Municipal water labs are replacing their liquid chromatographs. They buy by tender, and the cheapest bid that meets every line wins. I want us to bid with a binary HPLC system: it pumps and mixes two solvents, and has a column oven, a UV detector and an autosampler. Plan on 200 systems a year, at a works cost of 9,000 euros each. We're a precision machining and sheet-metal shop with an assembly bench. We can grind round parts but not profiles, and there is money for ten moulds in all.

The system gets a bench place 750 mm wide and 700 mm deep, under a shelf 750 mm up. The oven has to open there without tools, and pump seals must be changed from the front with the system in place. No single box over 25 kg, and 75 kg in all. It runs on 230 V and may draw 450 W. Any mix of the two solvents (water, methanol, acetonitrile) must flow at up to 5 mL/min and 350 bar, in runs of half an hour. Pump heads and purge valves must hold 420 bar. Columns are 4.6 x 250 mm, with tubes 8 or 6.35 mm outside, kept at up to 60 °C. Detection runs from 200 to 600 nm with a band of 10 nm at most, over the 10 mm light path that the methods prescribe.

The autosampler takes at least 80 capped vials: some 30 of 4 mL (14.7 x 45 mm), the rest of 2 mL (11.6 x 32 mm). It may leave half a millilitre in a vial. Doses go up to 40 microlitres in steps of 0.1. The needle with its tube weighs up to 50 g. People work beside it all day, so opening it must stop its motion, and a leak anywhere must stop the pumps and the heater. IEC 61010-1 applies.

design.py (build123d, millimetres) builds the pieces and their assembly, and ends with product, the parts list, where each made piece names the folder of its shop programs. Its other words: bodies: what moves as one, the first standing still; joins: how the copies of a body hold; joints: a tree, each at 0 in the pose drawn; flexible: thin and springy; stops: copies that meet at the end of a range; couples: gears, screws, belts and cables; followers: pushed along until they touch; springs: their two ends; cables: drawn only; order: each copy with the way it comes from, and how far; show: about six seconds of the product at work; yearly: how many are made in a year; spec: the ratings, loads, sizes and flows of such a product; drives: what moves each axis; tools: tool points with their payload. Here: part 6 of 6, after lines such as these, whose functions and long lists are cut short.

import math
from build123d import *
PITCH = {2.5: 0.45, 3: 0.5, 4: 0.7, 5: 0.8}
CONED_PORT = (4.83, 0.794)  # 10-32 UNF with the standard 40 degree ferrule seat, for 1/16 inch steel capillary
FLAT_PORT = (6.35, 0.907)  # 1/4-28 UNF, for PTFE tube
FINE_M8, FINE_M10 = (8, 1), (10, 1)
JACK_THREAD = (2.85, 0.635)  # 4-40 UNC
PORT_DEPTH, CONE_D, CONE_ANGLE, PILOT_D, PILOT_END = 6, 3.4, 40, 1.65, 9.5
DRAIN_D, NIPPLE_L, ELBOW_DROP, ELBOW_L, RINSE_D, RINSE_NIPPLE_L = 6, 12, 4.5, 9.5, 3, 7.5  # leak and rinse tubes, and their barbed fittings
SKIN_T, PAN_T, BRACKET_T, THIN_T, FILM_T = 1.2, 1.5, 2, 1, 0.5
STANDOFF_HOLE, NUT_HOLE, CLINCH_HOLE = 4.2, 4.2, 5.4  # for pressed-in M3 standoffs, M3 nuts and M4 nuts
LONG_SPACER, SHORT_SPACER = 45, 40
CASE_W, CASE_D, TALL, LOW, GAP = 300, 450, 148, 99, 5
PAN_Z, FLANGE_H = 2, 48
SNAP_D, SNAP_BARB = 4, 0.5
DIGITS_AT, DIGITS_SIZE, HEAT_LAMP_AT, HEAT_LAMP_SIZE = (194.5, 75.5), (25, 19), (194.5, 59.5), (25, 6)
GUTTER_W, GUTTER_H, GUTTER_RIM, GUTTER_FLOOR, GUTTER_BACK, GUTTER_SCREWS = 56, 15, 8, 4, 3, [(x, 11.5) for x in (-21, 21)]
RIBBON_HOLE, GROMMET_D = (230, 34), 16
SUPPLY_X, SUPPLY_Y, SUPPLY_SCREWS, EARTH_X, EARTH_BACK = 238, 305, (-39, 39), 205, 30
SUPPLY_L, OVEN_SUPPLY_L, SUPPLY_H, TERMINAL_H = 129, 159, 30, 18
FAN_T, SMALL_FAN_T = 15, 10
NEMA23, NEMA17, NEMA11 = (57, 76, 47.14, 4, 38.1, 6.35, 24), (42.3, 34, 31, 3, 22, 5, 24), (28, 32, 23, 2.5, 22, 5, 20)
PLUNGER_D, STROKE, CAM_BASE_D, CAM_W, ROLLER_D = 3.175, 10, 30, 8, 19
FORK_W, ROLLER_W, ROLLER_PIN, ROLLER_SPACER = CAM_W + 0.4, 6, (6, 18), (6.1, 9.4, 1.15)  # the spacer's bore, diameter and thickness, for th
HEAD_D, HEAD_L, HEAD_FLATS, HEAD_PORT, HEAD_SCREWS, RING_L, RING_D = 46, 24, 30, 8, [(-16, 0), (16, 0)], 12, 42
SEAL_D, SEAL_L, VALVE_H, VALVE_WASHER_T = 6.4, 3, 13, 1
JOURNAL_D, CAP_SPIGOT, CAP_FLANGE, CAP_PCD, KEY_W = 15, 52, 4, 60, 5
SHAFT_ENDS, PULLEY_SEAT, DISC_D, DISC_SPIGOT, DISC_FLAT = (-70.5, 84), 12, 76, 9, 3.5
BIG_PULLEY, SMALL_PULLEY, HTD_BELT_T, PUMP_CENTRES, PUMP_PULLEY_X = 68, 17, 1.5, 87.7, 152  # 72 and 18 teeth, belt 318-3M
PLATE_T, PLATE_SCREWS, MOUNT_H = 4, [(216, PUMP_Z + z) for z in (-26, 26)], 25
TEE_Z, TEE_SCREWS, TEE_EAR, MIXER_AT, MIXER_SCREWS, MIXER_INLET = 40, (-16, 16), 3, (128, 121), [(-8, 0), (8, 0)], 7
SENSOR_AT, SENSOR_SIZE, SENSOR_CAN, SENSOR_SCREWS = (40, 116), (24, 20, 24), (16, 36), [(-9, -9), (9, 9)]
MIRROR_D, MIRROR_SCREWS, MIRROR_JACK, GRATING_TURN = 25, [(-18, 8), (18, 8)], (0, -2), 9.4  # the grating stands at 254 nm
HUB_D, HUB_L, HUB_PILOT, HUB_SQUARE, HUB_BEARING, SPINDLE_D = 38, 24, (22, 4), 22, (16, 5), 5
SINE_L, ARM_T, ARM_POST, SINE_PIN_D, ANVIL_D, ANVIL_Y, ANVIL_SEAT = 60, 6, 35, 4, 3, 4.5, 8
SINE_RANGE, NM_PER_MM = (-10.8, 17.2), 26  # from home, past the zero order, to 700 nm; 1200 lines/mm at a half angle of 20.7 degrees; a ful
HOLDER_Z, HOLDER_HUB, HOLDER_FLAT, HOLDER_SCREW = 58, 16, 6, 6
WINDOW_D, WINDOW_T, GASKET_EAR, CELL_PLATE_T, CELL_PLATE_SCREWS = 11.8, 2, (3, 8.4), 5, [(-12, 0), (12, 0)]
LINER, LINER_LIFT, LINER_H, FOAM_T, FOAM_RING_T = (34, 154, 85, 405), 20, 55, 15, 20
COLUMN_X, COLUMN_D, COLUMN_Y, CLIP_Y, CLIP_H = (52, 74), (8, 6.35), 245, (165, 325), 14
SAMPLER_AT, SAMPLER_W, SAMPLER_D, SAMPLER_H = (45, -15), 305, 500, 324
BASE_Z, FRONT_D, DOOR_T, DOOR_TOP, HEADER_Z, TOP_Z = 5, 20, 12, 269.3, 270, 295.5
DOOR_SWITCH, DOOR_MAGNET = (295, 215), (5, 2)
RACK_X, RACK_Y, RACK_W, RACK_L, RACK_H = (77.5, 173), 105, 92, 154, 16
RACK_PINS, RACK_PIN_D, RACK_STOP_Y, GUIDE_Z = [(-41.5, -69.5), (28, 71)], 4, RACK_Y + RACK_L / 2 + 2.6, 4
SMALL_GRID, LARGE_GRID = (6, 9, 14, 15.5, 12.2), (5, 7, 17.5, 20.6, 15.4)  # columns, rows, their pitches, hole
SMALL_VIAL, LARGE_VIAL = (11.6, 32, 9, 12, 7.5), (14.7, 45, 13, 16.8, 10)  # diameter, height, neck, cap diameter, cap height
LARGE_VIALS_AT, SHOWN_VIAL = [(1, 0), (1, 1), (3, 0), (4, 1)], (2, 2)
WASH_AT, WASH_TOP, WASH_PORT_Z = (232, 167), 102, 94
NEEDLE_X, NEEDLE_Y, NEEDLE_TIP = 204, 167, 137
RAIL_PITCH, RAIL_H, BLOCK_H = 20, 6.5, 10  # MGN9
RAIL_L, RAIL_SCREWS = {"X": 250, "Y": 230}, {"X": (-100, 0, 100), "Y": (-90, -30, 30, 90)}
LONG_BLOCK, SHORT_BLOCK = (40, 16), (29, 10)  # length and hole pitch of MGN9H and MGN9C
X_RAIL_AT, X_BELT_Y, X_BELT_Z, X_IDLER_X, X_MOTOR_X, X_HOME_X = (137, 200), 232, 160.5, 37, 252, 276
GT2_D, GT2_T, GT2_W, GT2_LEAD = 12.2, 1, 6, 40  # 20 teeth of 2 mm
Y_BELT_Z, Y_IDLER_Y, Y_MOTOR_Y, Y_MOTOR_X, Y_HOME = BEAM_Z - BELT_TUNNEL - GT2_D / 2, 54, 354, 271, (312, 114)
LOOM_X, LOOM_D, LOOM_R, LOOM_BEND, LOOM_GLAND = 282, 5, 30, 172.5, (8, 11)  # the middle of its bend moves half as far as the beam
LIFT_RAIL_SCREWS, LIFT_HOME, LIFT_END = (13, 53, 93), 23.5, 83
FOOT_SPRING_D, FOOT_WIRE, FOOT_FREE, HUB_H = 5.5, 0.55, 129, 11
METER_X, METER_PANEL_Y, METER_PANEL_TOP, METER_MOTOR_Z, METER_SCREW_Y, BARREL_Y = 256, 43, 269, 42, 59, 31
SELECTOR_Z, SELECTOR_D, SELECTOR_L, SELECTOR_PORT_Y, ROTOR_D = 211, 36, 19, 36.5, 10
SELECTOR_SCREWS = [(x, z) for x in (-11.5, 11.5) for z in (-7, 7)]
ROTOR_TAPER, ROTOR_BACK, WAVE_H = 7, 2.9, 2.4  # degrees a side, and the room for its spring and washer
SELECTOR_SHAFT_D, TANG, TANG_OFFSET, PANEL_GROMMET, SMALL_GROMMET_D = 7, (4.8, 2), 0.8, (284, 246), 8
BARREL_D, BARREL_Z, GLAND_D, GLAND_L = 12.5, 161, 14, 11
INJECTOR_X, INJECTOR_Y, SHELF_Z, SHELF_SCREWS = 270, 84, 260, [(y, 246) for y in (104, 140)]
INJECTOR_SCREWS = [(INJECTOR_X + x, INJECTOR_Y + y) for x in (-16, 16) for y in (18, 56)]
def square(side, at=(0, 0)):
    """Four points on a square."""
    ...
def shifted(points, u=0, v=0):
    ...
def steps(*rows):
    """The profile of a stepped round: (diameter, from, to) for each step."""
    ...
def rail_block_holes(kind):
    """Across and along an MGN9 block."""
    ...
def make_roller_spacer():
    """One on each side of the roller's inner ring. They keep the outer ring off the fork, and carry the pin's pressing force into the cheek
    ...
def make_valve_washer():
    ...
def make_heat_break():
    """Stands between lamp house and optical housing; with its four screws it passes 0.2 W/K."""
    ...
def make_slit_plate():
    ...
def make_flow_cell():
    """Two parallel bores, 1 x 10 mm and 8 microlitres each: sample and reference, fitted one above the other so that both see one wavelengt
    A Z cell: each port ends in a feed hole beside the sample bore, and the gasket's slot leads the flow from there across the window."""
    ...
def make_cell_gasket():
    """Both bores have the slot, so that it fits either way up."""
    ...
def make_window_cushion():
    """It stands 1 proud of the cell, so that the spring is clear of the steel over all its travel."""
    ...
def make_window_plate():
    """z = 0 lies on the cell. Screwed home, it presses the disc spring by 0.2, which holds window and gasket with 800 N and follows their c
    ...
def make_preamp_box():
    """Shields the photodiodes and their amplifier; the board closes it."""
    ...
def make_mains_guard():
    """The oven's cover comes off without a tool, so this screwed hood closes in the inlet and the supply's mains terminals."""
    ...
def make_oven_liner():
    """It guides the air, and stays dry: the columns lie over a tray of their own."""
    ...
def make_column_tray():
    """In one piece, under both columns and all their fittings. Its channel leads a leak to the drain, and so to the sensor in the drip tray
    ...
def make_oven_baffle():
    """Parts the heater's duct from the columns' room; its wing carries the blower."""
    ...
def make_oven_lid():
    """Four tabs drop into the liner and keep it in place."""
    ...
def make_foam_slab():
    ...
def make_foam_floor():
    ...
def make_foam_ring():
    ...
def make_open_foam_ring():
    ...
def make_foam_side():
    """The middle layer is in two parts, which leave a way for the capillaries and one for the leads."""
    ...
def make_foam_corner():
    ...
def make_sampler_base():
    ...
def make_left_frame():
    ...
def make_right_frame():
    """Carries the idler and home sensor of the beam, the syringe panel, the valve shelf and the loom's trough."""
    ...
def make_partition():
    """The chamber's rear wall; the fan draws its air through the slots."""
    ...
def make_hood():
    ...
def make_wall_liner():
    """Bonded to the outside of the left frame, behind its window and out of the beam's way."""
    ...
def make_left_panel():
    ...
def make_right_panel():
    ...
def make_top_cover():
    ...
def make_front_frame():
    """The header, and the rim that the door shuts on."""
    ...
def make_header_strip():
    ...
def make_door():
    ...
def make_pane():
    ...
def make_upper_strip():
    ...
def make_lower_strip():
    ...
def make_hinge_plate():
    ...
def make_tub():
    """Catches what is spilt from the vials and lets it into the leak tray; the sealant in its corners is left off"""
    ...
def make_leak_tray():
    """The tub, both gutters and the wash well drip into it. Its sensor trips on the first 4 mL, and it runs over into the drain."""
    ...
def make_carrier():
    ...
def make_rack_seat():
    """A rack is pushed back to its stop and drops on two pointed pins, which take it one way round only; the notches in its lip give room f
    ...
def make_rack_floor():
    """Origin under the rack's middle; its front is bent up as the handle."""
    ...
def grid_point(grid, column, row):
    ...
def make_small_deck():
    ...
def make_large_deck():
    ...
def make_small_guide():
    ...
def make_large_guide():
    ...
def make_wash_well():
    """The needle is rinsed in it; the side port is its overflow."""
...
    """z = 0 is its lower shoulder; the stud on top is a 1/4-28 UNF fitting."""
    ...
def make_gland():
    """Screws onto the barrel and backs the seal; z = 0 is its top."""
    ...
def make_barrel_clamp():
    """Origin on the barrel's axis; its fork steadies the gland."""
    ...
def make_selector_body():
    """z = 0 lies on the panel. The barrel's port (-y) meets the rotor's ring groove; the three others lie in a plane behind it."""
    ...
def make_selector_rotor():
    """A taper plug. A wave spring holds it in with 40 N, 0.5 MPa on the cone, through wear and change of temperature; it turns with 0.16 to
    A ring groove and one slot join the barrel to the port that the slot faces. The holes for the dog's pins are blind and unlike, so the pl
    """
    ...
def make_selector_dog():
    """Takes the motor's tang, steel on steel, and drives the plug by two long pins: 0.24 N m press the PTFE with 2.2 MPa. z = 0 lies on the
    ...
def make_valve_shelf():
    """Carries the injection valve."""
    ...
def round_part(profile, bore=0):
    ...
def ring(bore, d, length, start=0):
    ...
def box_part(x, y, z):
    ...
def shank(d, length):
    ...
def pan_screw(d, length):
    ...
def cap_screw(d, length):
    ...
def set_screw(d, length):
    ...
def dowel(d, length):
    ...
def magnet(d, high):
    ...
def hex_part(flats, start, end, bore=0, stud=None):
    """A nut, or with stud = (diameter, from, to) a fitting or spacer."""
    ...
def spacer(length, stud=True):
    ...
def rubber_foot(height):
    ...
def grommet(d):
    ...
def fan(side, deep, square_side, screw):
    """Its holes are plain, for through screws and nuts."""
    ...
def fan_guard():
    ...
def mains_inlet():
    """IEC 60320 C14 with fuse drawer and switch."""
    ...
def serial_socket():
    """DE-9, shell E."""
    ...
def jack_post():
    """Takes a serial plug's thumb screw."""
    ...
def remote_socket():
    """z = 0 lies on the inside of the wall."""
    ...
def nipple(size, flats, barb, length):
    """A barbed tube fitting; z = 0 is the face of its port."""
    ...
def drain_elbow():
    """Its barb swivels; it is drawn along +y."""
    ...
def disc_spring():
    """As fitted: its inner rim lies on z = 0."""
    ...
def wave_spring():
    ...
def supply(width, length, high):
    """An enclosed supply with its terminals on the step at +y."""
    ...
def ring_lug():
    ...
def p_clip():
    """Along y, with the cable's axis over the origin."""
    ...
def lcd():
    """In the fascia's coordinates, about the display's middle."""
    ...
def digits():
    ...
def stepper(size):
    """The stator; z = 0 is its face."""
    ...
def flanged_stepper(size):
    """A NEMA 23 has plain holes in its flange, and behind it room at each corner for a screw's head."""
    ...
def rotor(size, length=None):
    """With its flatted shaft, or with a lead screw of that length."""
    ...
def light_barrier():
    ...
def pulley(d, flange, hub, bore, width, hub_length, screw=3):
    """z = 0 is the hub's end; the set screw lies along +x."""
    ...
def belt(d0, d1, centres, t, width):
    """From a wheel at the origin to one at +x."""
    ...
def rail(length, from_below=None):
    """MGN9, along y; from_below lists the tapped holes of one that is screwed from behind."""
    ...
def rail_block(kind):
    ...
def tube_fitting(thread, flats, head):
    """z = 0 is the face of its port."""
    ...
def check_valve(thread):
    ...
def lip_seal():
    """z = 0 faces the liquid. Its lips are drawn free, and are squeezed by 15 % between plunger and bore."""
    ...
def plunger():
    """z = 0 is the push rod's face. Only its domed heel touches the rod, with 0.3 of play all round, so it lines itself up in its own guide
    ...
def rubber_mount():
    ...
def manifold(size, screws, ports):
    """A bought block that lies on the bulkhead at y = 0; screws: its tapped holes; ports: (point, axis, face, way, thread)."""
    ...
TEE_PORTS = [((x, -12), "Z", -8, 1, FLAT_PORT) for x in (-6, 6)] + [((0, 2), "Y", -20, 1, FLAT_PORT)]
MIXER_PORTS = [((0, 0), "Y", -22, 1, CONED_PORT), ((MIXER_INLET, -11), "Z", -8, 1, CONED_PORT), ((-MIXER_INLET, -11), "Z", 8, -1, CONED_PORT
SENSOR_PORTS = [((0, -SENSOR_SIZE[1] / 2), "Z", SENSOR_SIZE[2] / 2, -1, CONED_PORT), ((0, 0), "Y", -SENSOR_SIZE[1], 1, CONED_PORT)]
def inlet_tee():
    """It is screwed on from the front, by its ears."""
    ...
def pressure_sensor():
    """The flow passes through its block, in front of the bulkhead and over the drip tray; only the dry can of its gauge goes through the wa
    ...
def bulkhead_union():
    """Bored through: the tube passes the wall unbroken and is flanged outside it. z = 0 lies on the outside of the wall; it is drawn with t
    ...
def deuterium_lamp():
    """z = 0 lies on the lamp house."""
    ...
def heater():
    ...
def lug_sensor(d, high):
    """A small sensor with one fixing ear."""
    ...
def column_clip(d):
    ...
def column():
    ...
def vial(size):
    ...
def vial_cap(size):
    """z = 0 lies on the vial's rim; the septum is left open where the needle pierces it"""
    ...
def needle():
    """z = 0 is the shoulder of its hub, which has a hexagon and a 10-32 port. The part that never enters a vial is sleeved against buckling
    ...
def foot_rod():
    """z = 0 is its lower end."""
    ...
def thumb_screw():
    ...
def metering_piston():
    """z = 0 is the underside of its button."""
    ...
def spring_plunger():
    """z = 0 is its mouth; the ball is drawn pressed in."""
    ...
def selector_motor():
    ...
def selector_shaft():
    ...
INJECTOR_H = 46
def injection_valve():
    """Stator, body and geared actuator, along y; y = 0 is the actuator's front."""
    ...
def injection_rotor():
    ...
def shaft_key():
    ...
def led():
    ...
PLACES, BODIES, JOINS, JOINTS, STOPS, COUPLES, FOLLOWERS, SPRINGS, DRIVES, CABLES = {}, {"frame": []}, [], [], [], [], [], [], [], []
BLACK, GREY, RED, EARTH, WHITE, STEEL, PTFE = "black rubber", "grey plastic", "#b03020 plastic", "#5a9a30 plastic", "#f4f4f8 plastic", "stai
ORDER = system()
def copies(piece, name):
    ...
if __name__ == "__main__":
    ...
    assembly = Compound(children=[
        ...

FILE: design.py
        *copies(make_heat_break(), "Heat break"),  # Heat break
        *copies(make_slit_plate(), "Slit plate"),  # Slit plate
        *copies(make_flow_cell(), "Flow cell"),  # Flow cell
        *copies(make_cell_gasket(), "Cell gasket"),  # Cell gasket
        *copies(make_window_cushion(), "Window cushion"),  # Window cushion
        *copies(make_window_plate(), "Window plate"),  # Window plate
        *copies(make_preamp_box(), "Preamp box"),  # Preamp box
        *copies(make_mains_guard(), "Mains guard"),  # Mains guard
        *copies(make_oven_liner(), "Oven liner"),  # Oven liner
        *copies(make_oven_baffle(), "Oven baffle"),  # Oven baffle
        *copies(make_oven_lid(), "Oven lid"),  # Oven lid
        *copies(make_foam_slab(), "Foam slab"),  # Foam slab
        *copies(make_foam_ring(), "Foam ring"),  # Foam ring
        *copies(make_foam_side(), "Foam side"),  # Foam side
        *copies(make_foam_corner(), "Foam corner"),  # Foam corner
        *copies(make_sampler_base(), "Sampler base"),  # Sampler base
        *copies(make_left_frame(), "Left frame"),  # Left frame
        *copies(make_right_frame(), "Right frame"),  # Right frame
        *copies(make_partition(), "Partition"),  # Partition
        *copies(make_hood(), "Hood"),  # Hood
        *copies(make_wall_liner(), "Wall liner"),  # Wall liner
        *copies(make_left_panel(), "Left panel"),  # Left panel
        *copies(make_right_panel(), "Right panel"),  # Right panel
        *copies(make_top_cover(), "Top cover"),  # Top cover
        *copies(make_front_frame(), "Front frame"),  # Front frame
        *copies(make_door(), "Door"),  # Door
        *copies(make_pane(), "Pane"),  # Pane
        *copies(make_header_strip(), "Header strip"),  # Header strip
        *copies(make_upper_strip(), "Upper strip"),  # Upper strip
        *copies(make_lower_strip(), "Lower strip"),  # Lower strip
        *copies(make_hinge_plate(), "Hinge plate"),  # Hinge plate
        *copies(make_tub(), "Tub"),  # Tub
        *copies(make_leak_tray(), "Leak tray"),  # Leak tray
        *copies(make_carrier(), "Carrier"),  # Carrier
        *copies(make_rack_seat(), "Rack seat"),  # Rack seat
        *copies(make_rack_floor(), "Rack floor"),  # Rack floor
        *copies(make_small_deck(), "Small deck"),  # Small deck
        *copies(make_large_deck(), "Large deck"),  # Large deck
        *copies(make_small_guide(), "Small guide"),  # Small guide
        *copies(make_large_guide(), "Large guide"),  # Large guide
        *copies(make_wash_well(), "Wash well"),  # Wash well
        *copies(make_rail_ledge(), "Rail ledge"),  # Rail ledge
        *copies(make_beam_leg(), "Beam leg"),  # Beam leg
        *copies(make_belt_shoe(), "Belt shoe"),  # Belt shoe
        *copies(make_beam(), "Beam"),  # Beam
        *copies(make_saddle(), "Saddle"),  # Saddle
        *copies(make_belt_clamp(), "Belt clamp"),  # Belt clamp
        *copies(make_lift_column(), "Lift column"),  # Lift column
        *copies(make_needle_slide(), "Needle slide"),  # Needle slide
        *copies(make_meter_slide(), "Meter slide"),  # Meter slide
        *copies(make_sine_slide(), "Sine slide"),  # Sine slide
        *copies(make_home_flag(), "Home flag"),  # Home flag
        *copies(make_vial_foot(), "Vial foot"),  # Vial foot
        *copies(make_foot_spring(), "Foot spring"),  # Foot spring
        *copies(make_ribbon_clip(), "Ribbon clip"),  # Ribbon clip
        *copies(make_ribbon_post(), "Ribbon post"),  # Ribbon post
        *copies(make_y_motor_bracket(), "Y motor bracket"),  # Y motor bracket
        *copies(make_syringe_panel(), "Syringe panel"),  # Syringe panel
        *copies(make_lift_stand(), "Lift stand"),  # Lift stand
        *copies(make_lift_stop(), "Lift stop"),  # Lift stop
        *copies(make_plunger_link(), "Plunger link"),  # Plunger link
        *copies(make_barrel(), "Barrel"),  # Barrel
        *copies(make_gland(), "Gland"),  # Gland
        *copies(make_barrel_clamp(), "Barrel clamp"),  # Barrel clamp
        *copies(make_selector_body(), "Selector body"),  # Selector body
        *copies(make_selector_rotor(), "Selector rotor"),  # Selector rotor
        *copies(make_valve_shelf(), "Valve shelf"),  # Valve shelf
        *copies(make_valve_washer(), "Valve washer"),  # Valve washer
        *copies(make_column_tray(), "Column tray"),  # Column tray
        *copies(make_foam_floor(), "Foam floor"),  # Foam floor
        *copies(make_open_foam_ring(), "Open foam ring"),  # Open foam ring
        *copies(make_selector_dog(), "Selector dog"),  # Selector dog
        *copies(make_loom_trough(), "Loom trough"),  # Loom trough
        *copies(make_beam_board(), "Beam board"),  # Beam board
        *copies(make_roller_spacer(), "Roller spacer"),  # Roller spacer
        *copies(pan_screw(3, 6), "Screw M3x6"),  # Screw M3x6
        *copies(pan_screw(3, 8), "Screw M3x8"),  # Screw M3x8
        *copies(pan_screw(3, 12), "Screw M3x12"),  # Screw M3x12
        *copies(pan_screw(3, 16), "Screw M3x16"),  # Screw M3x16
        *copies(pan_screw(4, 8), "Screw M4x8"),  # Screw M4x8
        *copies(pan_screw(4, 25), "Screw M4x25"),  # Screw M4x25
        *copies(cap_screw(2.5, 10), "Cap screw M2.5x10"),  # Cap screw M2.5x10
        *copies(cap_screw(3, 8), "Cap screw M3x8"),  # Cap screw M3x8
        *copies(cap_screw(3, 10), "Cap screw M3x10"),  # Cap screw M3x10
        *copies(cap_screw(3, 12), "Cap screw M3x12"),  # Cap screw M3x12
        *copies(cap_screw(3, 16), "Cap screw M3x16"),  # Cap screw M3x16
        *copies(cap_screw(3, 20), "Cap screw M3x20"),  # Cap screw M3x20
        *copies(cap_screw(3, 25), "Cap screw M3x25"),  # Cap screw M3x25
        *copies(cap_screw(3, 40), "Cap screw M3x40"),  # Cap screw M3x40
        *copies(cap_screw(4, 10), "Cap screw M4x10"),  # Cap screw M4x10
        *copies(cap_screw(4, 16), "Cap screw M4x16"),  # Cap screw M4x16

        *copies(cap_screw(5, 40), "Cap screw M5x40"),  # Cap screw M5x40
        *copies(set_screw(3, 4), "Set screw M3x4"),  # Set screw M3x4
        *copies(set_screw(3, 8), "Set screw M3x8"),  # Set screw M3x8
        *copies(set_screw(4, 6), "Set screw M4x6"),  # Set screw M4x6
        *copies(round_part(shank(3, 6) + [(10, 0), (10, 1), (6, 2.2), (0, 2.2)]), "Nylon screw M3x6"),  # Nylon screw M3x6
        *copies(thumb_screw(), "Thumb screw"),  # Thumb screw
        *copies(hex_part(5.5, 0, 2.4, 3), "Nut M3"),  # Nut M3
        *copies(hex_part(7, 0, 3.2, 4), "Nut M4"),  # Nut M4
        *copies(jack_post(), "Jack post"),  # Jack post
        *copies(hex_part(4.75, 0, 1.6, JACK_THREAD[0]), "Jack nut"),  # Jack nut
        *copies(ring(4.3, 12, 1), "Washer M4"),  # Washer M4
        *copies(ring(4.3, 9, 0.8), "Plain washer M4"),  # Plain washer M4
        *copies(ring(10.1, 13, ROTOR_BACK - WAVE_H), "Thrust washer"),  # Thrust washer
        *copies(ring(6.4, 14, 1.4), "Barrel collar"),  # Barrel collar
        *copies(disc_spring(), "Disc spring"),  # Disc spring
        *copies(wave_spring(), "Wave spring"),  # Wave spring
        *copies(ring(3.2, 6, 0.4), "Lock washer M3"),  # Lock washer M3
        *copies(ring(4.3, 8, 0.5), "Lock washer M4"),  # Lock washer M4
        *copies(hex_part(10, 0, 3.2, 6), "Thin nut M6"),  # Thin nut M6
        *copies(round_part(steps((NUT_HOLE, -0.9, 0), (6.3, 0, 1.5)), 3), "Clinch nut M3"),  # Clinch nut M3
        *copies(round_part(steps((CLINCH_HOLE, -0.9, 0), (7.9, 0, 2)), 4), "Clinch nut M4"),  # Clinch nut M4
        *copies(ring(3, STANDOFF_HOLE, 6), "Standoff M3x6"),  # Standoff M3x6
        *copies(ring(3, STANDOFF_HOLE, 8), "Standoff M3x8"),  # Standoff M3x8
        *copies(round_part([(0, 0), (4, 0), (4, 11.5), (3.1, 12), (0, 12)]), "Earth stud"),  # Earth stud
        *copies(round_part([(0, 0), (SNAP_D, 0), (SNAP_D, SKIN_T), (SNAP_D - 1.8, SKIN_T + SNAP_BARB), (0, SKIN_T + SNAP_BARB)]), "Snap stud"),  # Snap stud
        *copies(round_part([(0, 0), (RACK_PIN_D, 0), (RACK_PIN_D, PAN_T + THIN_T), (0.5, 5), (0, 5)]), "Rack pin"),  # Rack pin
        *copies(ring(3, 4, 4, -4), "Insert M3"),  # Insert M3
        *copies(spacer(LONG_SPACER), "Long spacer"),  # Long spacer
        *copies(spacer(SHORT_SPACER), "Short spacer"),  # Short spacer
        *copies(spacer(LINER_LIFT, False), "Liner spacer"),  # Liner spacer
        *copies(ring(3.2, 8, 9), "X idler spacer"),  # X idler spacer
        *copies(ring(3.2, 8, 7), "Y idler spacer"),  # Y idler spacer
        *copies(dowel(*ROLLER_PIN), "Roller pin"),  # Roller pin
        *copies(dowel(3, 30), "Flag pin"),  # Flag pin
        *copies(dowel(4, 16), "Door pin"),  # Door pin
        *copies(dowel(SINE_PIN_D, 16), "Arm pin"),  # Arm pin
        *copies(dowel(ANVIL_D, 24), "Anvil pin"),  # Anvil pin
        *copies(shaft_key(), "Shaft key"),  # Shaft key
        *copies(magnet(8, 3), "Magnet"),  # Magnet
        *copies(magnet(*DOOR_MAGNET), "Door magnet"),  # Door magnet
        *copies(box_part(6, 22, 4), "Door switch"),  # Door switch
        *copies(rubber_foot(GAP + PAN_Z), "Foot"),  # Foot
        *copies(rubber_foot(BASE_Z), "Low foot"),  # Low foot
        *copies(grommet(GROMMET_D), "Grommet"),  # Grommet
        *copies(grommet(SMALL_GROMMET_D), "Small grommet"),  # Small grommet
        *copies(rubber_mount(), "Rubber mount"),  # Rubber mount
        *copies(ring_lug(), "Ring lug"),  # Ring lug
        *copies(p_clip(), "Loom clip"),  # Loom clip
        *copies(hex_part(11, 0, LOOM_GLAND[1], LOOM_D, (LOOM_GLAND[0], -6, 0)), "Loom gland"),  # Loom gland
        *copies(hex_part(11, 0, 2.5, LOOM_GLAND[0]), "Gland nut"),  # Gland nut
        *copies(mains_inlet(), "Mains inlet"),  # Mains inlet
        *copies(serial_socket(), "Serial socket"),  # Serial socket
        *copies(remote_socket(), "Remote socket"),  # Remote socket
        *copies(fan(60, FAN_T, 50, 4), "Fan"),  # Fan
        *copies(fan(40, SMALL_FAN_T, 32, 3), "Blower"),  # Blower
        *copies(fan(40, SMALL_FAN_T, 32, 3), "Lamp fan"),  # Lamp fan
        *copies(fan_guard(), "Fan guard"),  # Fan guard
        *copies(supply(97, SUPPLY_L, SUPPLY_H), "Supply"),  # Supply
        *copies(supply(97, OVEN_SUPPLY_L, SUPPLY_H), "Oven supply"),  # Oven supply
        *copies(supply(70, 130, 40), "Lamp supply"),  # Lamp supply
        *copies(lcd(), "LCD"),  # LCD
        *copies(digits(), "Digits"),  # Digits
        *copies(box_part(*HEAT_LAMP_SIZE, 7), "Heat lamp"),  # Heat lamp
        *copies(led(), "Ready lamp"),  # Ready lamp
        *copies(box_part(180, 8, 3), "Light strip"),  # Light strip
        *copies(light_barrier(), "Light barrier"),  # Light barrier
        *copies(ring(JOURNAL_D, 21.4, 11), "Shaft bearing inner"),  # Shaft bearing inner
        *copies(ring(21.5, 35, 11), "Shaft bearing outer"),  # Shaft bearing outer
        *copies(ring(ROLLER_PIN[0], 10.2, ROLLER_W), "Roller inner"),  # Roller inner
        *copies(ring(10.3, ROLLER_D, ROLLER_W), "Roller outer"),  # Roller outer
        *copies(ring(SPINDLE_D, 8.5, HUB_BEARING[1]), "Hub bearing inner"),  # Hub bearing inner
        *copies(ring(8.6, *HUB_BEARING), "Hub bearing outer"),  # Hub bearing outer
        *copies(flanged_stepper(NEMA23), "Pump stator"),  # Pump stator
        *copies(rotor(NEMA23), "Pump rotor"),  # Pump rotor
        *copies(stepper(NEMA17), "Belt stator"),  # Belt stator
        *copies(rotor(NEMA17), "Belt rotor"),  # Belt rotor
        *copies(stepper(NEMA11), "Filter stator"),  # Filter stator
        *copies(rotor(NEMA11), "Filter rotor"),  # Filter rotor
        *copies(stepper(NEMA11), "Lift stator"),  # Lift stator
        *copies(rotor(NEMA11, 92), "Lift screw"),  # Lift screw
        *copies(hex_part(9.5, -3, 0, 5.06, (FINE_M8[0], 0, 7)), "Lift nut"),  # Lift nut
        *copies(pulley(BIG_PULLEY, BIG_PULLEY + 4, 24, PULLEY_SEAT, 10, 6, 4), "Camshaft pulley"),  # Camshaft pulley
        *copies(pulley(SMALL_PULLEY, SMALL_PULLEY + 5, 16, NEMA23[5], 10, 6), "Motor pulley"),  # Motor pulley
        *copies(pulley(GT2_D, 16, 16, NEMA17[5], 7, 6), "Belt pulley"),  # Belt pulley
        *copies(ring(3.05, 8.4, 9), "Idler sleeve"),  # Idler sleeve
        *copies(round_part(steps((16, 0.6, 1.2), (GT2_D, 1.2, 7.8), (16, 7.8, 8.4)), 8.46), "Idler wheel"),  # Idler wheel
        *copies(belt(BIG_PULLEY, SMALL_PULLEY, PUMP_CENTRES, HTD_BELT_T, 9), "Pump belt"),  # Pump belt
        *copies(belt(GT2_D, GT2_D, X_MOTOR_X - X_IDLER_X, GT2_T, GT2_W), "X belt"),  # X belt
        *copies(belt(GT2_D, GT2_D, Y_MOTOR_Y - Y_IDLER_Y, GT2_T, GT2_W), "Y belt"),  # Y belt
        *copies(rail(RAIL_L["X"]), "X rail"),  # X rail
        *copies(rail_block(LONG_BLOCK), "X block"),  # X block
        *copies(rail(RAIL_L["Y"]), "Y rail"),  # Y rail
        *copies(rail_block(LONG_BLOCK), "Y block"),  # Y block
        *copies(rail(90, [z - LIFT_RAIL_SCREWS[1] for z in LIFT_RAIL_SCREWS]), "Lift rail"),  # Lift rail
        *copies(rail_block(SHORT_BLOCK), "Lift block"),  # Lift block
        *copies(round_part(steps((6, 0, 3.5), (9, 3.5, 6.5))), "Rail stop"),  # Rail stop
        *copies(plunger(), "Plunger"),  # Plunger
        *copies(lip_seal(), "Plunger seal"),  # Plunger seal
        *copies(check_valve(CONED_PORT), "Outlet valve"),  # Outlet valve
        *copies(check_valve(FLAT_PORT), "Inlet valve"),  # Inlet valve
        *copies(tube_fitting(CONED_PORT, 7, 6), "Steel fitting"),  # Steel fitting
        *copies(tube_fitting(FLAT_PORT, 8, 7), "PEEK fitting"),  # PEEK fitting
        *copies(nipple(3, 4.5, 2.4, RINSE_NIPPLE_L), "Rinse nipple"),  # Rinse nipple
        *copies(nipple(5, 7, 5, NIPPLE_L), "Drain nipple"),  # Drain nipple
        *copies(drain_elbow(), "Drain elbow"),  # Drain elbow
        *copies(inlet_tee(), "Inlet tee"),  # Inlet tee
        *copies(manifold((30, 22, 16), MIXER_SCREWS, MIXER_PORTS), "Mixer"),  # Mixer
        *copies(pressure_sensor(), "Pressure sensor"),  # Pressure sensor
        *copies(bulkhead_union(), "Bulkhead union"),  # Bulkhead union
        *copies(box_part(20, 20, HOLDER_FLAT), "Grating"),  # Grating
        *copies(box_part(32, 20, 2), "Order filter"),  # Order filter
        *copies(round_part(steps((MIRROR_D, 0, 6))), "Mirror"),  # Mirror
        *copies(round_part(steps((12.7, 0, 3))), "Lens"),  # Lens
        *copies(deuterium_lamp(), "Lamp"),  # Lamp
        *copies(round_part(steps((WINDOW_D, 0, WINDOW_T))), "Cell window"),  # Cell window
        *copies(heater(), "Heater"),  # Heater
        *copies(lug_sensor(16, 10), "Cut-out"),  # Cut-out
        *copies(lug_sensor(6, 14), "Probe"),  # Probe
        *copies(lug_sensor(9, 12), "Vapour sensor"),  # Vapour sensor
        *copies(lug_sensor(10, 8), "Leak sensor"),  # Leak sensor
        *copies(column_clip(COLUMN_D[0]), "Column clip"),  # Column clip
        *copies(column_clip(COLUMN_D[1]), "Slim column clip"),  # Slim column clip
        *copies(column(), "Column"),  # Column
        *copies(needle(), "Needle"),  # Needle
        *copies(foot_rod(), "Foot rod"),  # Foot rod
        *copies(metering_piston(), "Metering piston"),  # Metering piston
        *copies(spring_plunger(), "Spring plunger"),  # Spring plunger
        *copies(selector_motor(), "Selector motor"),  # Selector motor
        *copies(selector_shaft(), "Selector shaft"),  # Selector shaft
        *copies(injection_valve(), "Injection valve"),  # Injection valve
        *copies(injection_rotor(), "Injection rotor"),  # Injection rotor
        *copies(vial(SMALL_VIAL), "Small vial"),  # Small vial
        *copies(vial(LARGE_VIAL), "Large vial"),  # Large vial
        *copies(vial_cap(SMALL_VIAL), "Small cap"),  # Small cap
        *copies(vial_cap(LARGE_VIAL), "Large cap"),  # Large cap
    ])

# ================================================================ product
DC01, SS, WET, AL, SHEET_AL, HARD, POM = "steel DC01", "stainless steel 304", "stainless steel 316", "aluminium 6061-T6", "aluminium 5052-H32", "case-hardening steel 16MnCr5", "acetal (POM)"
CASE, SHELL, DARK, FILM, STRIP, LINING = "#d2d2cc paint", "#e0dfe2 plastic", "#1f2a28 plastic", "#a9b3b6 plastic", "#706e72 plastic", "#d4d5dc paint"
ZINC, BLACK_AL, FOAM, PCB = "zinc steel", "black anodised aluminium", "#3a3a3c plastic", "#1c6b3a plastic"
PUMP_MOTOR, BELT_MOTOR = "stepper motor NEMA 23 x 76, 1.9 N m, 24 V 2 A", "stepper motor NEMA 17 x 34, 0.28 N m, 24 V 1 A"
FILTER_MOTOR = "stepper motor NEMA 11 x 32, 0.06 N m, 24 V 0.6 A"
LIFT_MOTOR, SELECTOR_MOTOR = "stepper motor NEMA 11 x 32 with lead screw Tr5x2 and anti-backlash nut, 24 V 0.6 A", "hybrid stepper motor 25, 0.04 N m, geared 19 to 1, with flange and index sensor, 24 V 0.4 A"
INJECTOR, IDLER = "six-port injection valve 40 MPa with geared actuator, 24 V 1 A", "idler pulley GT2, 20 teeth, with ball bearings"
X_GUIDE, Y_GUIDE, LIFT_GUIDE = "miniature ball rail MGN9H x 250", "miniature ball rail MGN9H x 230", "miniature ball rail MGN9C x 90, tapped from below"


def thread(is_male, size, start, end):
    d, pitch = size if isinstance(size, tuple) else (size, PITCH.get(size, 1))
    return [{"male": is_male, "d": d, "pitch": pitch, "from": list(start), "to": list(end)}]


def male(size, start, end):
    return thread(True, size, start, end)


def female(size, start, end):
    return thread(False, size, start, end)


def tapped_square(d, side, start, end):
    return [t for x, y in square(side) for t in female(d, (x, y, start), (x, y, end))]


def block_threads(kind):
    return [t for x, y in rail_block_holes(kind) for t in female(3, (x, y, BLOCK_H), (x, y, BLOCK_H - 4))]


def manifold_threads(screws, ports):
    out = [t for x, z in screws for t in female(3, (x, 0, z), (x, -7.5, z))]
    for point, axis, face, way, size in ports:
        k = "XYZ".index(axis)
        out += female(size, (*point[:k], face, *point[k:]), (*point[:k], face + way * PORT_DEPTH, *point[k:]))
    return out


def vial_thread(size, is_male):
    rim = size[1] * is_male
    return thread(is_male, (size[2], 1.5), (0, 0, rim), (0, 0, rim - 5))


def made(name, material, finish, folder=None, **more):
    return {name: {"folder": folder or name.lower().replace(" ", "_"), "material": material, "finish": finish, **more}}


def stock(name):
    return {"bought": name}


def bought(name, material, finish=None, grams=None, threads=None):
    return {key: value for key, value in {"bought": name, "material": material, "finish": finish, "grams": grams, "threads": threads}.items() if value}


def pumped(half_turns):
    """Both pumps run on, in the ratio 60 to 40."""
    return {"pump A camshaft": round(-180 * half_turns), "pump B camshaft": round(-120 * half_turns)}


DIP = 55
SUPPLY_THREADS = [t for y in SUPPLY_SCREWS for t in female(3, (0, y, 0), (0, y, 6))]
VIAL_X, VIAL_Y = RACK_X[0] + grid_point(SMALL_GRID, *SHOWN_VIAL)[0] - NEEDLE_X, RACK_Y + grid_point(SMALL_GRID, *SHOWN_VIAL)[1] - NEEDLE_Y

product = {
    "name": "Binary HPLC system with autosampler",
    "yearly": 200,
    "pieces": {
        **made("Pump pan", DC01, ZINC),
        **made("Detector pan", DC01, ZINC),
        **made("Oven pan", DC01, ZINC),
        **made("Pump cover", DC01, CASE),
        **made("Detector cover", DC01, CASE),
        **made("Oven cover", DC01, CASE),
        **made("Fascia", "ABS", SHELL),
        **made("Oven fascia", "ABS", SHELL),
        **made("Access cover", "ABS", SHELL),
        **made("Oven access cover", "ABS", SHELL),
        **made("Access band", "PET", DARK),
        **made("Display band", "PET", DARK),
        **made("Oven band", "PET", DARK),
        **made("Pump key film", "PET", FILM),
        **made("Detector key film", "PET", FILM),
        **made("Oven key film", "PET", FILM),
        **made("Key", "silicone", "#27302e plastic"),
        **made("Light key", "silicone", "#c4c6c8 plastic", folder="key"),
        **made("Power key", "silicone", "#37312f plastic"),
        **made("Drip tray", "PP", "#d8d8d0 plastic"),
        **made("Gutter", POM, "white plastic"),
        **made("Deep gutter", POM, "white plastic"),
        **made("Pump key board", "FR4", PCB),
        **made("Detector key board", "FR4", PCB),
        **made("Oven key board", "FR4", PCB),
        **made("Pump board", "FR4", PCB),
        **made("Detector board", "FR4", PCB),
        **made("Oven board", "FR4", PCB),
        **made("Preamp board", "FR4", PCB),
        **made("Sampler board", "FR4", PCB),
        **made("Drive housing", AL, "aluminium"),
        **made("Guide bush", "phosphor bronze", "bronze"),
        **made("Push rod", HARD, "steel"),
        **made("Camshaft", "alloy steel 42CrMo4", "steel"),
        **made("Cam", HARD, "steel"),
        **made("Cam spacer", "brass C360", "brass"),
        **made("Bearing cap", AL, "aluminium"),
        **made("Index disc", SS, "stainless steel"),
        **made("Motor plate", "mild steel S235", ZINC),
        **made("Pump head", WET, "stainless steel", threads=[t for s in (-1, 1) for t in female(FINE_M8, (0, s * HEAD_FLATS / 2, HEAD_PORT), (0, s * (HEAD_FLATS / 2 - 4.5 - VALVE_WASHER_T), HEAD_PORT))]),
        **made("Rinse ring", WET, "stainless steel"),
        **made("Guide sleeve", "PPSU", PTFE),  # PEEK in truth, like the next two
        **made("Backup ring", "PPSU", PTFE),
        **made("Purge tip", "PPSU", PTFE),
        **made("Plunger spring", "stainless steel 304", "stainless steel"),
        **made("Purge body", WET, "stainless steel", threads=female(FINE_M8, (0, 0, 0), (0, 7, 0))),
        **made("Purge needle", WET, "stainless steel", threads=male(FINE_M8, (0, 0, 0), (0, 0, 6))),
        **made("Optical housing", AL, BLACK_AL),
        **made("Optical lid", SHEET_AL, BLACK_AL),
        **made("Mirror mount", AL, BLACK_AL),
        **made("Grating hub", AL, BLACK_AL),
        **made("Grating shaft", SS, "stainless steel"),
        **made("Sine arm", AL, "aluminium"),
        **made("Arm spring", SS, "stainless steel"),
        **made("Optic holder", AL, BLACK_AL),
        **made("Lamp house", AL, BLACK_AL),
        **made("Heat break", "phenolic laminate", "#6a4a30 plastic"),
        **made("Slit plate", SS, "stainless steel"),
        **made("Flow cell", WET, "stainless steel"),
        **made("Cell gasket", "PTFE", "white plastic", flexible=True),
        **made("Window cushion", "PPSU", PTFE),
        **made("Window plate", SS, "stainless steel"),
        **made("Preamp box", AL, BLACK_AL),
        **made("Mains guard", DC01, ZINC),
        **made("Oven liner", SHEET_AL, "aluminium"),
        **made("Oven baffle", SHEET_AL, "aluminium"),
        **made("Oven lid", SHEET_AL, "aluminium"),
        **made("Foam slab", "foam", FOAM),  # all four are melamine foam, good to 180 C
        **made("Foam ring", "foam", FOAM),
        **made("Foam side", "foam", FOAM),
        **made("Foam corner", "foam", FOAM),
        **made("Sampler base", DC01, ZINC),
        **made("Left frame", DC01, LINING),
        **made("Right frame", DC01, LINING),
        **made("Partition", SS, "stainless steel"),
        **made("Hood", SS, "stainless steel"),
        **made("Wall liner", SS, "stainless steel"),
        **made("Left panel", DC01, CASE),
        **made("Right panel", DC01, CASE),
        **made("Top cover", DC01, CASE),
        **made("Front frame", "ABS", "#e6e6e4 plastic"),
        **made("Door", "ABS", "#e6e6e4 plastic"),
        **made("Pane", "acrylic", "clear"),
        **made("Header strip", "PET", "#686c72 plastic"),
        **made("Upper strip", "PET", STRIP),
        **made("Lower strip", "PET", STRIP),
        **made("Hinge plate", "mild steel S235", ZINC),
        **made("Tub", SS, "stainless steel"),
        **made("Leak tray", POM, "white plastic"),
        **made("Carrier", SS, "stainless steel"),
        **made("Rack seat", DC01, "#2c2b30 paint"),
        **made("Rack floor", SS, "stainless steel"),
        **made("Small deck", SS, "stainless steel"),
        **made("Large deck", SS, "stainless steel"),
        **made("Small guide", SS, "stainless steel"),
        **made("Large guide", SS, "stainless steel"),
        **made("Wash well", POM, "white plastic"),
        **made("Rail ledge", DC01, ZINC),
        **made("Beam leg", AL, "aluminium"),
        **made("Belt shoe", AL, "aluminium"),
        **made("Beam", AL, "#f2f2f6 paint"),
        **made("Saddle", AL, BLACK_AL),
        **made("Belt clamp", AL, BLACK_AL),
        **made("Lift column", AL, BLACK_AL),
        **made("Needle slide", AL, BLACK_AL),
        **made("Meter slide", AL, BLACK_AL),
        **made("Sine slide", AL, BLACK_AL),
        **made("Home flag", SS, "stainless steel"),
        **made("Vial foot", AL, "aluminium"),
        **made("Foot spring", SS, "stainless steel"),
        **made("Ribbon clip", SS, "stainless steel"),
        **made("Ribbon post", SS, "stainless steel"),
        **made("Y motor bracket", DC01, ZINC),
        **made("Syringe panel", DC01, LINING),
        **made("Lift stand", AL, BLACK_AL),
        **made("Lift stop", "rubber NBR", BLACK),
        **made("Plunger link", AL, "aluminium"),
        **made("Barrel", "PPSU", "#a8481c plastic", threads=male(FINE_M10, (0, 0, -2), (0, 0, -6)) + male(FLAT_PORT, (0, 0, 32.5), (0, 0, 36.6))),
        **made("Gland", WET, "stainless steel", threads=female(FINE_M10, (0, 0, 0), (0, 0, 4 - GLAND_L))),
        **made("Barrel clamp", AL, "aluminium"),
        **made("Selector body", "PPSU", "#5c342c plastic", threads=female(FLAT_PORT, (0, -SELECTOR_D / 2, METER_PANEL_Y - BARREL_Y), (0, 4.5 - SELECTOR_D / 2, METER_PANEL_Y - BARREL_Y))),
        **made("Selector rotor", "PTFE", "#c0622c plastic"),
        **made("Valve shelf", DC01, ZINC),
        **made("Valve washer", "PPSU", PTFE),
        **made("Column tray", AL, "aluminium"),
        **made("Foam floor", "foam", FOAM),
        **made("Open foam ring", "foam", FOAM),
        **made("Selector dog", SS, "stainless steel"),
        **made("Loom trough", DC01, ZINC),
        **made("Beam board", "FR4", PCB),
        **made("Roller spacer", "brass C360", "brass"),
        "Screw M3x6": stock("ISO7045 M3x6"),
        "Screw M3x8": stock("ISO7045 M3x8"),
        "Screw M3x12": stock("ISO7045 M3x12"),
        "Screw M3x16": stock("ISO7045 M3x16"),
        "Screw M4x8": stock("ISO7045 M4x8"),
        "Screw M4x25": stock("ISO7045 M4x25"),
        "Cap screw M2.5x10": stock("ISO4762 M2.5x10"),
        "Cap screw M3x8": stock("ISO4762 M3x8"),
        "Cap screw M3x10": stock("ISO4762 M3x10"),
        "Cap screw M3x12": stock("ISO4762 M3x12"),
        "Cap screw M3x16": stock("ISO4762 M3x16"),
        "Cap screw M3x20": stock("ISO4762 M3x20"),
        "Cap screw M3x25": {**stock("ISO4762 M3x25"), "finish": STEEL},
        "Cap screw M3x40": stock("ISO4762 M3x40"),
        "Cap screw M4x10": stock("ISO4762 M4x10"),
        "Cap screw M4x16": stock("ISO4762 M4x16"),
        "Cap screw M5x40": stock("ISO4762 M5x40"),
        "Set screw M3x4": stock("ISO4026 M3x4"),
        "Set screw M3x8": stock("ISO4026 M3x8"),
        "Set screw M4x6": stock("ISO4026 M4x6"),
        "Nylon screw M3x6": bought("nylon truss-head screw M3x6", "PA6", WHITE, threads=male(3, (0, 0, 0), (0, 0, -6))),
        "Thumb screw": bought("stainless thumb screw M3x5.5", SS, threads=male(3, (0, 0, 0), (0, 0, -5.5))),
        "Nut M3": stock("ISO4032 M3"),
        "Nut M4": stock("ISO4032 M4"),
        "Jack post": bought("D-sub jack post 4-40 UNC", "brass", "chrome", threads=male(JACK_THREAD, (0, 0, 0), (0, 0, -6.4)) + female(JACK_THREAD, (0, 0, 4.8), (0, 0, 1))),
        "Jack nut": bought("small-pattern nut 4-40 UNC", "steel", "zinc steel", threads=female(JACK_THREAD, (0, 0, 0), (0, 0, 1.6))),
        "Washer M4": bought("large washer ISO 7093 M4", "steel", "zinc steel"),
        "Plain washer M4": stock("ISO7089 M4"),
        "Thrust washer": bought("stainless shim washer 10 x 13 x 0.5", SS),
        "Barrel collar": bought("PTFE washer 6.4 x 14 x 1.4", "PTFE", WHITE),
        "Disc spring": bought("stainless disc spring DIN 2093 A 16", "stainless spring steel 301"),
        "Wave spring": {**bought("stainless crest-to-crest wave spring 14 x 11, 4 turns, 40 N at 2.4", "stainless spring steel 301"), "flexible": True},
        "Lock washer M3": bought("toothed lock washer DIN 6798 A M3", "steel", "zinc steel"),
        "Lock washer M4": bought("toothed lock washer DIN 6798 A M4", "steel", "zinc steel"),
        "Thin nut M6": stock("ISO4035 M6"),
        "Clinch nut M3": stock("CLINCH M3"),
        "Clinch nut M4": stock("CLINCH M4"),
        "Standoff M3x6": stock("STANDOFF M3x6"),
        "Standoff M3x8": stock("STANDOFF M3x8"),
        "Earth stud": stock("STUD M4x12"),
        "Snap stud": bought("flush self-clinching detent stud 4 x 1.7", SS, CASE),
        "Rack pin": bought("self-clinching pilot pin 4 x 5, pointed", SS),
        "Insert M3": stock("INSERT M3x4"),
        "Long spacer": bought("hex spacer M3x45, male-female", "brass", threads=male(3, (0, 0, 0), (0, 0, -5.5)) + female(3, (0, 0, LONG_SPACER), (0, 0, LONG_SPACER - 8))),
        "Short spacer": bought("hex spacer M3x40, male-female", "brass", threads=male(3, (0, 0, 0), (0, 0, -5.5)) + female(3, (0, 0, SHORT_SPACER), (0, 0, SHORT_SPACER - 8))),
        "Liner spacer": bought("nylon hex spacer M3x20, female", "PA6", WHITE, threads=female(3, (0, 0, 0), (0, 0, LINER_LIFT))),
        "X idler spacer": bought("brass spacer 3.2 x 8 x 9", "brass"),
        "Y idler spacer": bought("brass spacer 3.2 x 8 x 7", "brass"),
        "Roller pin": stock("ISO2338 6x18"),
        "Flag pin": stock("ISO2338 3x30"),
        "Door pin": stock("ISO2338 4x16"),
        "Arm pin": stock("ISO2338 4x16"),
        "Anvil pin": stock("ISO2338 3x24"),
        "Shaft key": bought("parallel key DIN 6885 A 5x5x16", "steel C45"),
        "Magnet": stock("MAGNET 8x3"),
        "Door magnet": stock("MAGNET 5x2"),
        "Door switch": bought("reed switch, normally open, 24 V 0.5 A", "ABS", "black plastic"),
        "Foot": bought("screw-on rubber foot 22 x 7", "rubber", BLACK),
        "Low foot": bought("screw-on rubber foot 22 x 5", "rubber", BLACK),
        "Grommet": bought("rubber grommet 16", "rubber", BLACK),
        "Small grommet": bought("rubber grommet 8", "rubber", BLACK),
        "Rubber mount": bought("rubber mount 16 x 25, M4 stud and thread", "rubber", BLACK, 12, male(4, (0, 0, MOUNT_H), (0, 0, MOUNT_H + 6)) + female(4, (0, 0, 0), (0, 0, 8))),
        "Ring lug": bought("ring terminal M4, 1 mm2", "copper"),
        "Loom clip": bought("nylon P-clip for 5 mm cable", "PA6", WHITE),
        "Loom gland": bought("cable gland M8x1 for 3 to 5 mm cable", "brass", "chrome", threads=male(FINE_M8, (0, 0, 0), (0, 0, -6))),
        "Gland nut": bought("lock nut M8x1 for a cable gland", "brass", "chrome", threads=female(FINE_M8, (0, 0, 0), (0, 0, 2.5))),
        "Mains inlet": bought("mains inlet IEC 60320 C14 with switch and time-lag fuse, 250 V 4 A", "PA6", "black plastic", 40),
        "Serial socket": bought("panel socket DE-9, RS-232", "steel", "zinc steel", 7),
        "Remote socket": bought("panel socket for a 3.5 mm three-pole plug, M6 thread", "brass", "chrome", 4, male(6, (0, 0, 0), (0, 0, 5.5))),
        "Fan": bought("fan 60 x 15, 24 V 2 W", "PBT-GF30", "black plastic", 35),
        "Blower": bought("blower fan 40 x 10 for 100 C, 24 V 1.5 W", "PBT-GF30", "black plastic", 14),
        "Lamp fan": bought("fan 40 x 10, 24 V 1 W", "PBT-GF30", "black plastic", 14),
        "Fan guard": bought("wire fan guard 60", "steel", "chrome"),
        "Supply": bought("enclosed power supply 100-240 V to 24 V 4.5 A", "aluminium", "aluminium", 340, SUPPLY_THREADS),
        "Oven supply": bought("enclosed power supply 100-240 V to 24 V 6.5 A", "aluminium", "aluminium", 480, SUPPLY_THREADS),
        "Lamp supply": bought("deuterium lamp supply 24 V to 80 V 300 mA, with igniter", "aluminium", "aluminium", 380, SUPPLY_THREADS),
        "LCD": bought("backlit LCD module 192 x 64, 5 V", "glass", "#dcd6ff plastic", 62),
        "Digits": bought("two-digit green LED display 0.56 inch", "PC", "#2fae4e plastic"),
        "Heat lamp": bought("LED light bar, green, 2 V 0.04 W", "PC", "#3a4a44 plastic"),
        "Ready lamp": {"bought": "LED 5", "finish": "#5ae040 plastic"},
        "Light strip": bought("LED light bar in an aluminium channel, white, 24 V 2 W", "aluminium", WHITE),
        "Light barrier": bought("slotted light barrier 5 V with plug", "PC", "black plastic"),
        "Shaft bearing inner": stock("BEARING 6202"),
        "Shaft bearing outer": stock("BEARING 6202"),
        "Roller inner": stock("BEARING 626"),
        "Roller outer": stock("BEARING 626"),
        "Hub bearing inner": stock("BEARING 625"),
        "Hub bearing outer": stock("BEARING 625"),
        "Pump stator": bought(PUMP_MOTOR, "steel", "black paint", 780),
        "Pump rotor": bought(PUMP_MOTOR, "steel", "steel", 320),
        "Belt stator": bought(BELT_MOTOR, "steel", "black paint", 170, tapped_square(3, NEMA17[2], 0, -5.5)),
        "Belt rotor": bought(BELT_MOTOR, "steel", "steel", 55),
        "Filter stator": bought(FILTER_MOTOR, "steel", "black paint", 85, tapped_square(2.5, NEMA11[2], 0, -5.5)),
        "Filter rotor": bought(FILTER_MOTOR, "steel", "steel", 25),
        "Lift stator": bought(LIFT_MOTOR, "steel", "black paint", 85, tapped_square(2.5, NEMA11[2], 0, -5.5)),
        "Lift screw": bought(LIFT_MOTOR, "steel", "steel", 36),
        "Lift nut": bought(LIFT_MOTOR, POM, "black plastic", threads=male(FINE_M8, (0, 0, 0), (0, 0, 7))),

        "Camshaft pulley": bought("timing pulley HTD 3M, 72 teeth, bore 12", "aluminium", threads=female(4, (PULLEY_SEAT / 2, 0, 3), (12, 0, 3))),
        "Motor pulley": bought("timing pulley HTD 3M, 18 teeth, bore 6.35", "aluminium", threads=female(3, (NEMA23[5] / 2, 0, 3), (8, 0, 3))),
        "Belt pulley": bought("timing pulley GT2, 20 teeth, bore 5", "aluminium", threads=female(3, (NEMA17[5] / 2, 0, 3), (8, 0, 3))),
        "Idler sleeve": bought(IDLER, "steel"),
        "Idler wheel": bought(IDLER, "aluminium"),
        "Pump belt": bought("timing belt 318-3M-9", "rubber", BLACK),
        "X belt": bought("timing belt 470-GT2-6", "rubber", BLACK),
        "Y belt": bought("open timing belt GT2-6, cut to 640", "rubber", BLACK),
        "X rail": bought(X_GUIDE, "steel", "steel", 95),
        "X block": bought(X_GUIDE, "steel", "steel", 26, block_threads(LONG_BLOCK)),
        "Y rail": bought(Y_GUIDE, "steel", "steel", 87),
        "Y block": bought(Y_GUIDE, "steel", "steel", 26, block_threads(LONG_BLOCK)),
        "Lift rail": bought(LIFT_GUIDE, "steel", "blackened steel", 34, [t for z in LIFT_RAIL_SCREWS for t in female(3, (0, z - LIFT_RAIL_SCREWS[1], 0), (0, z - LIFT_RAIL_SCREWS[1], RAIL_H))]),
        "Lift block": bought(LIFT_GUIDE, "steel", "steel", 16, block_threads(SHORT_BLOCK)),
        "Rail stop": bought("rubber end plug for MGN9", "rubber", BLACK),
        "Plunger": bought("sapphire plunger 3.175 in a steel ferrule with a domed heel", WET),
        "Plunger seal": {**bought("spring-loaded PTFE lip seal 3.175 x 6.4 x 3, 42 MPa", "PTFE", "black plastic"), "flexible": True},
        "Outlet valve": bought("ruby-ball outlet check valve, 42 MPa", WET, threads=male(FINE_M8, (0, 0, 1), (0, 0, -4.5)) + female(CONED_PORT, (0, 0, VALVE_H), (0, 0, VALVE_H - PORT_DEPTH))),
        "Inlet valve": bought("ruby-ball inlet check valve, 42 MPa", WET, threads=male(FINE_M8, (0, 0, 1), (0, 0, -4.5)) + female(FLAT_PORT, (0, 0, VALVE_H), (0, 0, VALVE_H - PORT_DEPTH))),
        "Steel fitting": bought("nut and ferrule 10-32 UNF for 1.59 capillary", WET, threads=male(CONED_PORT, (0, 0, 1), (0, 0, -4))),
        "PEEK fitting": bought("PEEK nut and ferrule 1/4-28 UNF", "PPSU", PTFE, threads=male(FLAT_PORT, (0, 0, 1), (0, 0, -4))),  # PPSU stands for PEEK here and in the tee
        "Rinse nipple": bought("stainless barbed nipple M3 for 2 mm bore tube", WET, threads=male(3, (0, 0, 0), (0, 0, -3))),
        "Drain nipple": bought("PP barbed nipple M5 for 4 mm bore tube", "PP", WHITE, threads=male(5, (0, 0, 0), (0, 0, -5))),
        "Drain elbow": bought("PP barbed swivel elbow M5 for 4 mm bore tube", "PP", WHITE, threads=male(5, (0, 0, 0), (0, 0, -GUTTER_FLOOR))),
        "Inlet tee": bought("PEEK tee 1/4-28 UNF with fixing ears", "PPSU", PTFE, threads=manifold_threads([], TEE_PORTS)),
        "Mixer": bought("static high-pressure mixer, 150 microlitres", WET, threads=manifold_threads(MIXER_SCREWS, MIXER_PORTS)),
        "Pressure sensor": bought("flow-through pressure transducer 50 MPa, 5 V", WET, "stainless steel", 110, manifold_threads(SENSOR_SCREWS, SENSOR_PORTS)),
        "Bulkhead union": bought("PTFE bulkhead union M6, bored through for 1.6 tube", "PTFE", WHITE, threads=male(6, (0, 0, 0), (0, 0, -9))),
        "Grating": bought("holographic grating 20 x 20, 1200 lines/mm", "glass", "chrome"),
        "Order filter": bought("long-pass filter 370 nm, 32 x 20", "glass", "clear"),
        "Mirror": bought("spherical mirror 25, f 150", "glass", "chrome"),
        "Lens": bought("fused silica lens 12.7", "glass", "clear"),
        "Lamp": bought("pre-aligned deuterium lamp 30 W", "glass", "aluminium", 60),
        "Cell window": bought("quartz window 11.8 x 2", "glass", "clear"),
        "Heater": bought("finned PTC air heater 24 V 100 W", "aluminium", "aluminium", 160),
        "Cut-out": bought("hermetically sealed thermal cut-out 100 C, 10 A", "aluminium"),
        "Probe": bought("Pt100 temperature probe", SS),
        "Vapour sensor": bought("solvent vapour sensor in a flameproof cap, 5 V 0.3 W", SS),
        "Leak sensor": bought("optical leak sensor 5 V", "PC", "black plastic"),
        "Column clip": bought("column clip for 8 mm tube", "silicone", WHITE),
        "Slim column clip": bought("column clip for 6.35 mm tube", "silicone", WHITE),
        "Column": bought("C18 column 4.6 x 250, 5 micron", WET, "stainless steel", 110),
        "Needle": bought("sample needle 0.9 with M5 hub and 10-32 UNF port", WET, threads=male(5, (0, 0, 0), (0, 0, -8)) + female(CONED_PORT, (0, 0, HUB_H), (0, 0, HUB_H - PORT_DEPTH))),
        "Foot rod": bought("stainless ejector pin DIN 1530 A 3 x 100, cut to length", SS),
        "Metering piston": bought("ruby piston 3.175 in a steel stem with a button end", WET),
        "Spring plunger": bought("smooth stainless ball spring plunger 8 x 13, 10 N", SS),
        "Selector motor": bought(SELECTOR_MOTOR, "steel", "zinc steel", 95, [t for x, y in SELECTOR_SCREWS for t in female(3, (x, y, 0), (x, y, -7))]),
        "Selector shaft": bought(SELECTOR_MOTOR, "steel"),
        "Injection valve": bought(INJECTOR, WET, "stainless steel", 480, [t for x, y in shifted(INJECTOR_SCREWS, -INJECTOR_X, -INJECTOR_Y) for t in female(3, (x, y, -INJECTOR_H / 2), (x, y, 6 - INJECTOR_H / 2))]),
        "Injection rotor": bought(INJECTOR, WET),
        "Small vial": bought("screw-neck vial 2 mL, 11.6 x 32", "glass", "clear", threads=vial_thread(SMALL_VIAL, True)),
        "Large vial": bought("screw-neck vial 4 mL, 14.7 x 45", "glass", "clear", threads=vial_thread(LARGE_VIAL, True)),
        "Small cap": bought("vial cap 9 mm with septum", "PP", "#4468f0 plastic", threads=vial_thread(SMALL_VIAL, False)),
        "Large cap": bought("vial cap 13-425 with septum", "PP", "#2a2828 plastic", threads=vial_thread(LARGE_VIAL, False)),
    },
    "bodies": BODIES,
    "joins": JOINS,
    "joints": sorted(JOINTS, key=lambda joint: {"frame": 0, "beam": 1, "carriage": 2}.get(joint["on"], 3)),
    "stops": STOPS,
    "couples": COUPLES,
    "followers": FOLLOWERS,
    "springs": SPRINGS,
    "drives": DRIVES,
    "tools": [{"on": "Needle-1", "at": [SAMPLER_AT[0] + NEEDLE_X, SAMPLER_AT[1] + NEEDLE_Y, NEEDLE_TIP], "payload_kg": 0.05}],
    # Each module: mains inlet (110-230 V, switch and fuse in the live core, earth to its own stud) -> enclosed supply -> 24 V on the board's power socket -> 5 V by the board's converter.
    # The inlet's switch cuts every drive of its module; the product has no stop button. Fan, serial socket, remote socket and key board each have a socket and a lead.
    # The remote lead carries two open-drain lines, ERROR and START. A module that senses a leak pulls ERROR down, and both pumps and the heater stop.
    # The remote lead, the Pt100 and the ready lamp end in JST PH plugs, which fit none of the XH sockets that give 5 or 24 V.
    # Pump, 24 V 4.5 A: motor 2 A by its driver (socket a); index barrier (c); pressure transducer (d); leak sensor (leak).
    # The heads are proved to 42 MPa; the controller stops the motor at 40, the injection valve's rating, and runs it faster while a stroke compresses the liquid.
    # Detector, 24 V 4.5 A: wavelength motor 0.6 A (a) and its barrier (home), filter motor 0.6 A (b), lamp supply 1.6 A by a MOSFET (c), preamplifier (d), lamp fan, leak sensor (leak).
    # From its home, the wavelength is trimmed by the zero order and the lamp's 656 nm line; the filter is referenced by the light that it cuts off.
    # Oven, 24 V 6.5 A: heater 4.2 A by a MOSFET, through the cut-out (a); blower (b); Pt100 (c); vapour sensor (d); leak sensor (leak).
    # Autosampler, 24 V 4.5 A: Y motor 1 A (y); X motor 1 A, needle motor 0.6 A and their two barriers by the gantry loom, the beam's board and the ribbon (gantry); metering motor 0.6 A (meter);
    # selector 0.4 A and its index sensor (selector home); injection valve 1 A (injector); barriers (y home, meter home); leak sensor; ready lamp; light strip.
    # The door's reed switch (door) opens with the door, and that disables all stepper drivers by their ENABLE line and turns off the MOSFET that feeds the injection valve, whatever the controller does.
    "cables": CABLES,
    "order": ORDER,  # set screws, and all screws of the pump drives and the gantry, go in with medium thread locker
    "show": [
        {"light": True, "move": {"beam": VIAL_Y, "carriage": VIAL_X, "wavelength": 300 // NM_PER_MM, "filter": -90, **pumped(1)}, "seconds": 1.2},
        {"move": {"needle": -DIP, **pumped(1.6)}, "seconds": 0.8},
        {"move": {"metering": -13, **pumped(2.2)}, "seconds": 0.7},  # draws 100 microlitres through the loop
        {"move": {"needle": 0, "injector": 60, "selector": 90, **pumped(2.8)}, "seconds": 0.8},  # injects
        {"move": {"beam": WASH_AT[1] - NEEDLE_Y, "carriage": WASH_AT[0] - NEEDLE_X, "metering": -26, "wavelength": 0, "filter": 0, **pumped(3.8)}, "seconds": 1.2},  # takes up wash liquid
        {"move": {"needle": -DIP, "selector": 0, **pumped(4.4)}, "seconds": 0.8},
        {"move": {"metering": 0, **pumped(5)}, "seconds": 0.7},  # flushes the needle
    ],
    "spec": {"grams": 65000, "volts": 230, "watts": 450, "hot": {"Heater-1": 105}, "loads": [{"in": "Pump head-1", "bar": 420}, {"in": "Purge body-1", "bar": 420}],
             "work": [{"drive": "pump A camshaft", "by": "motor", "out": "pump A left plunger", "travel": STROKE, "newtons": 333, "rated": 4800}]},
}
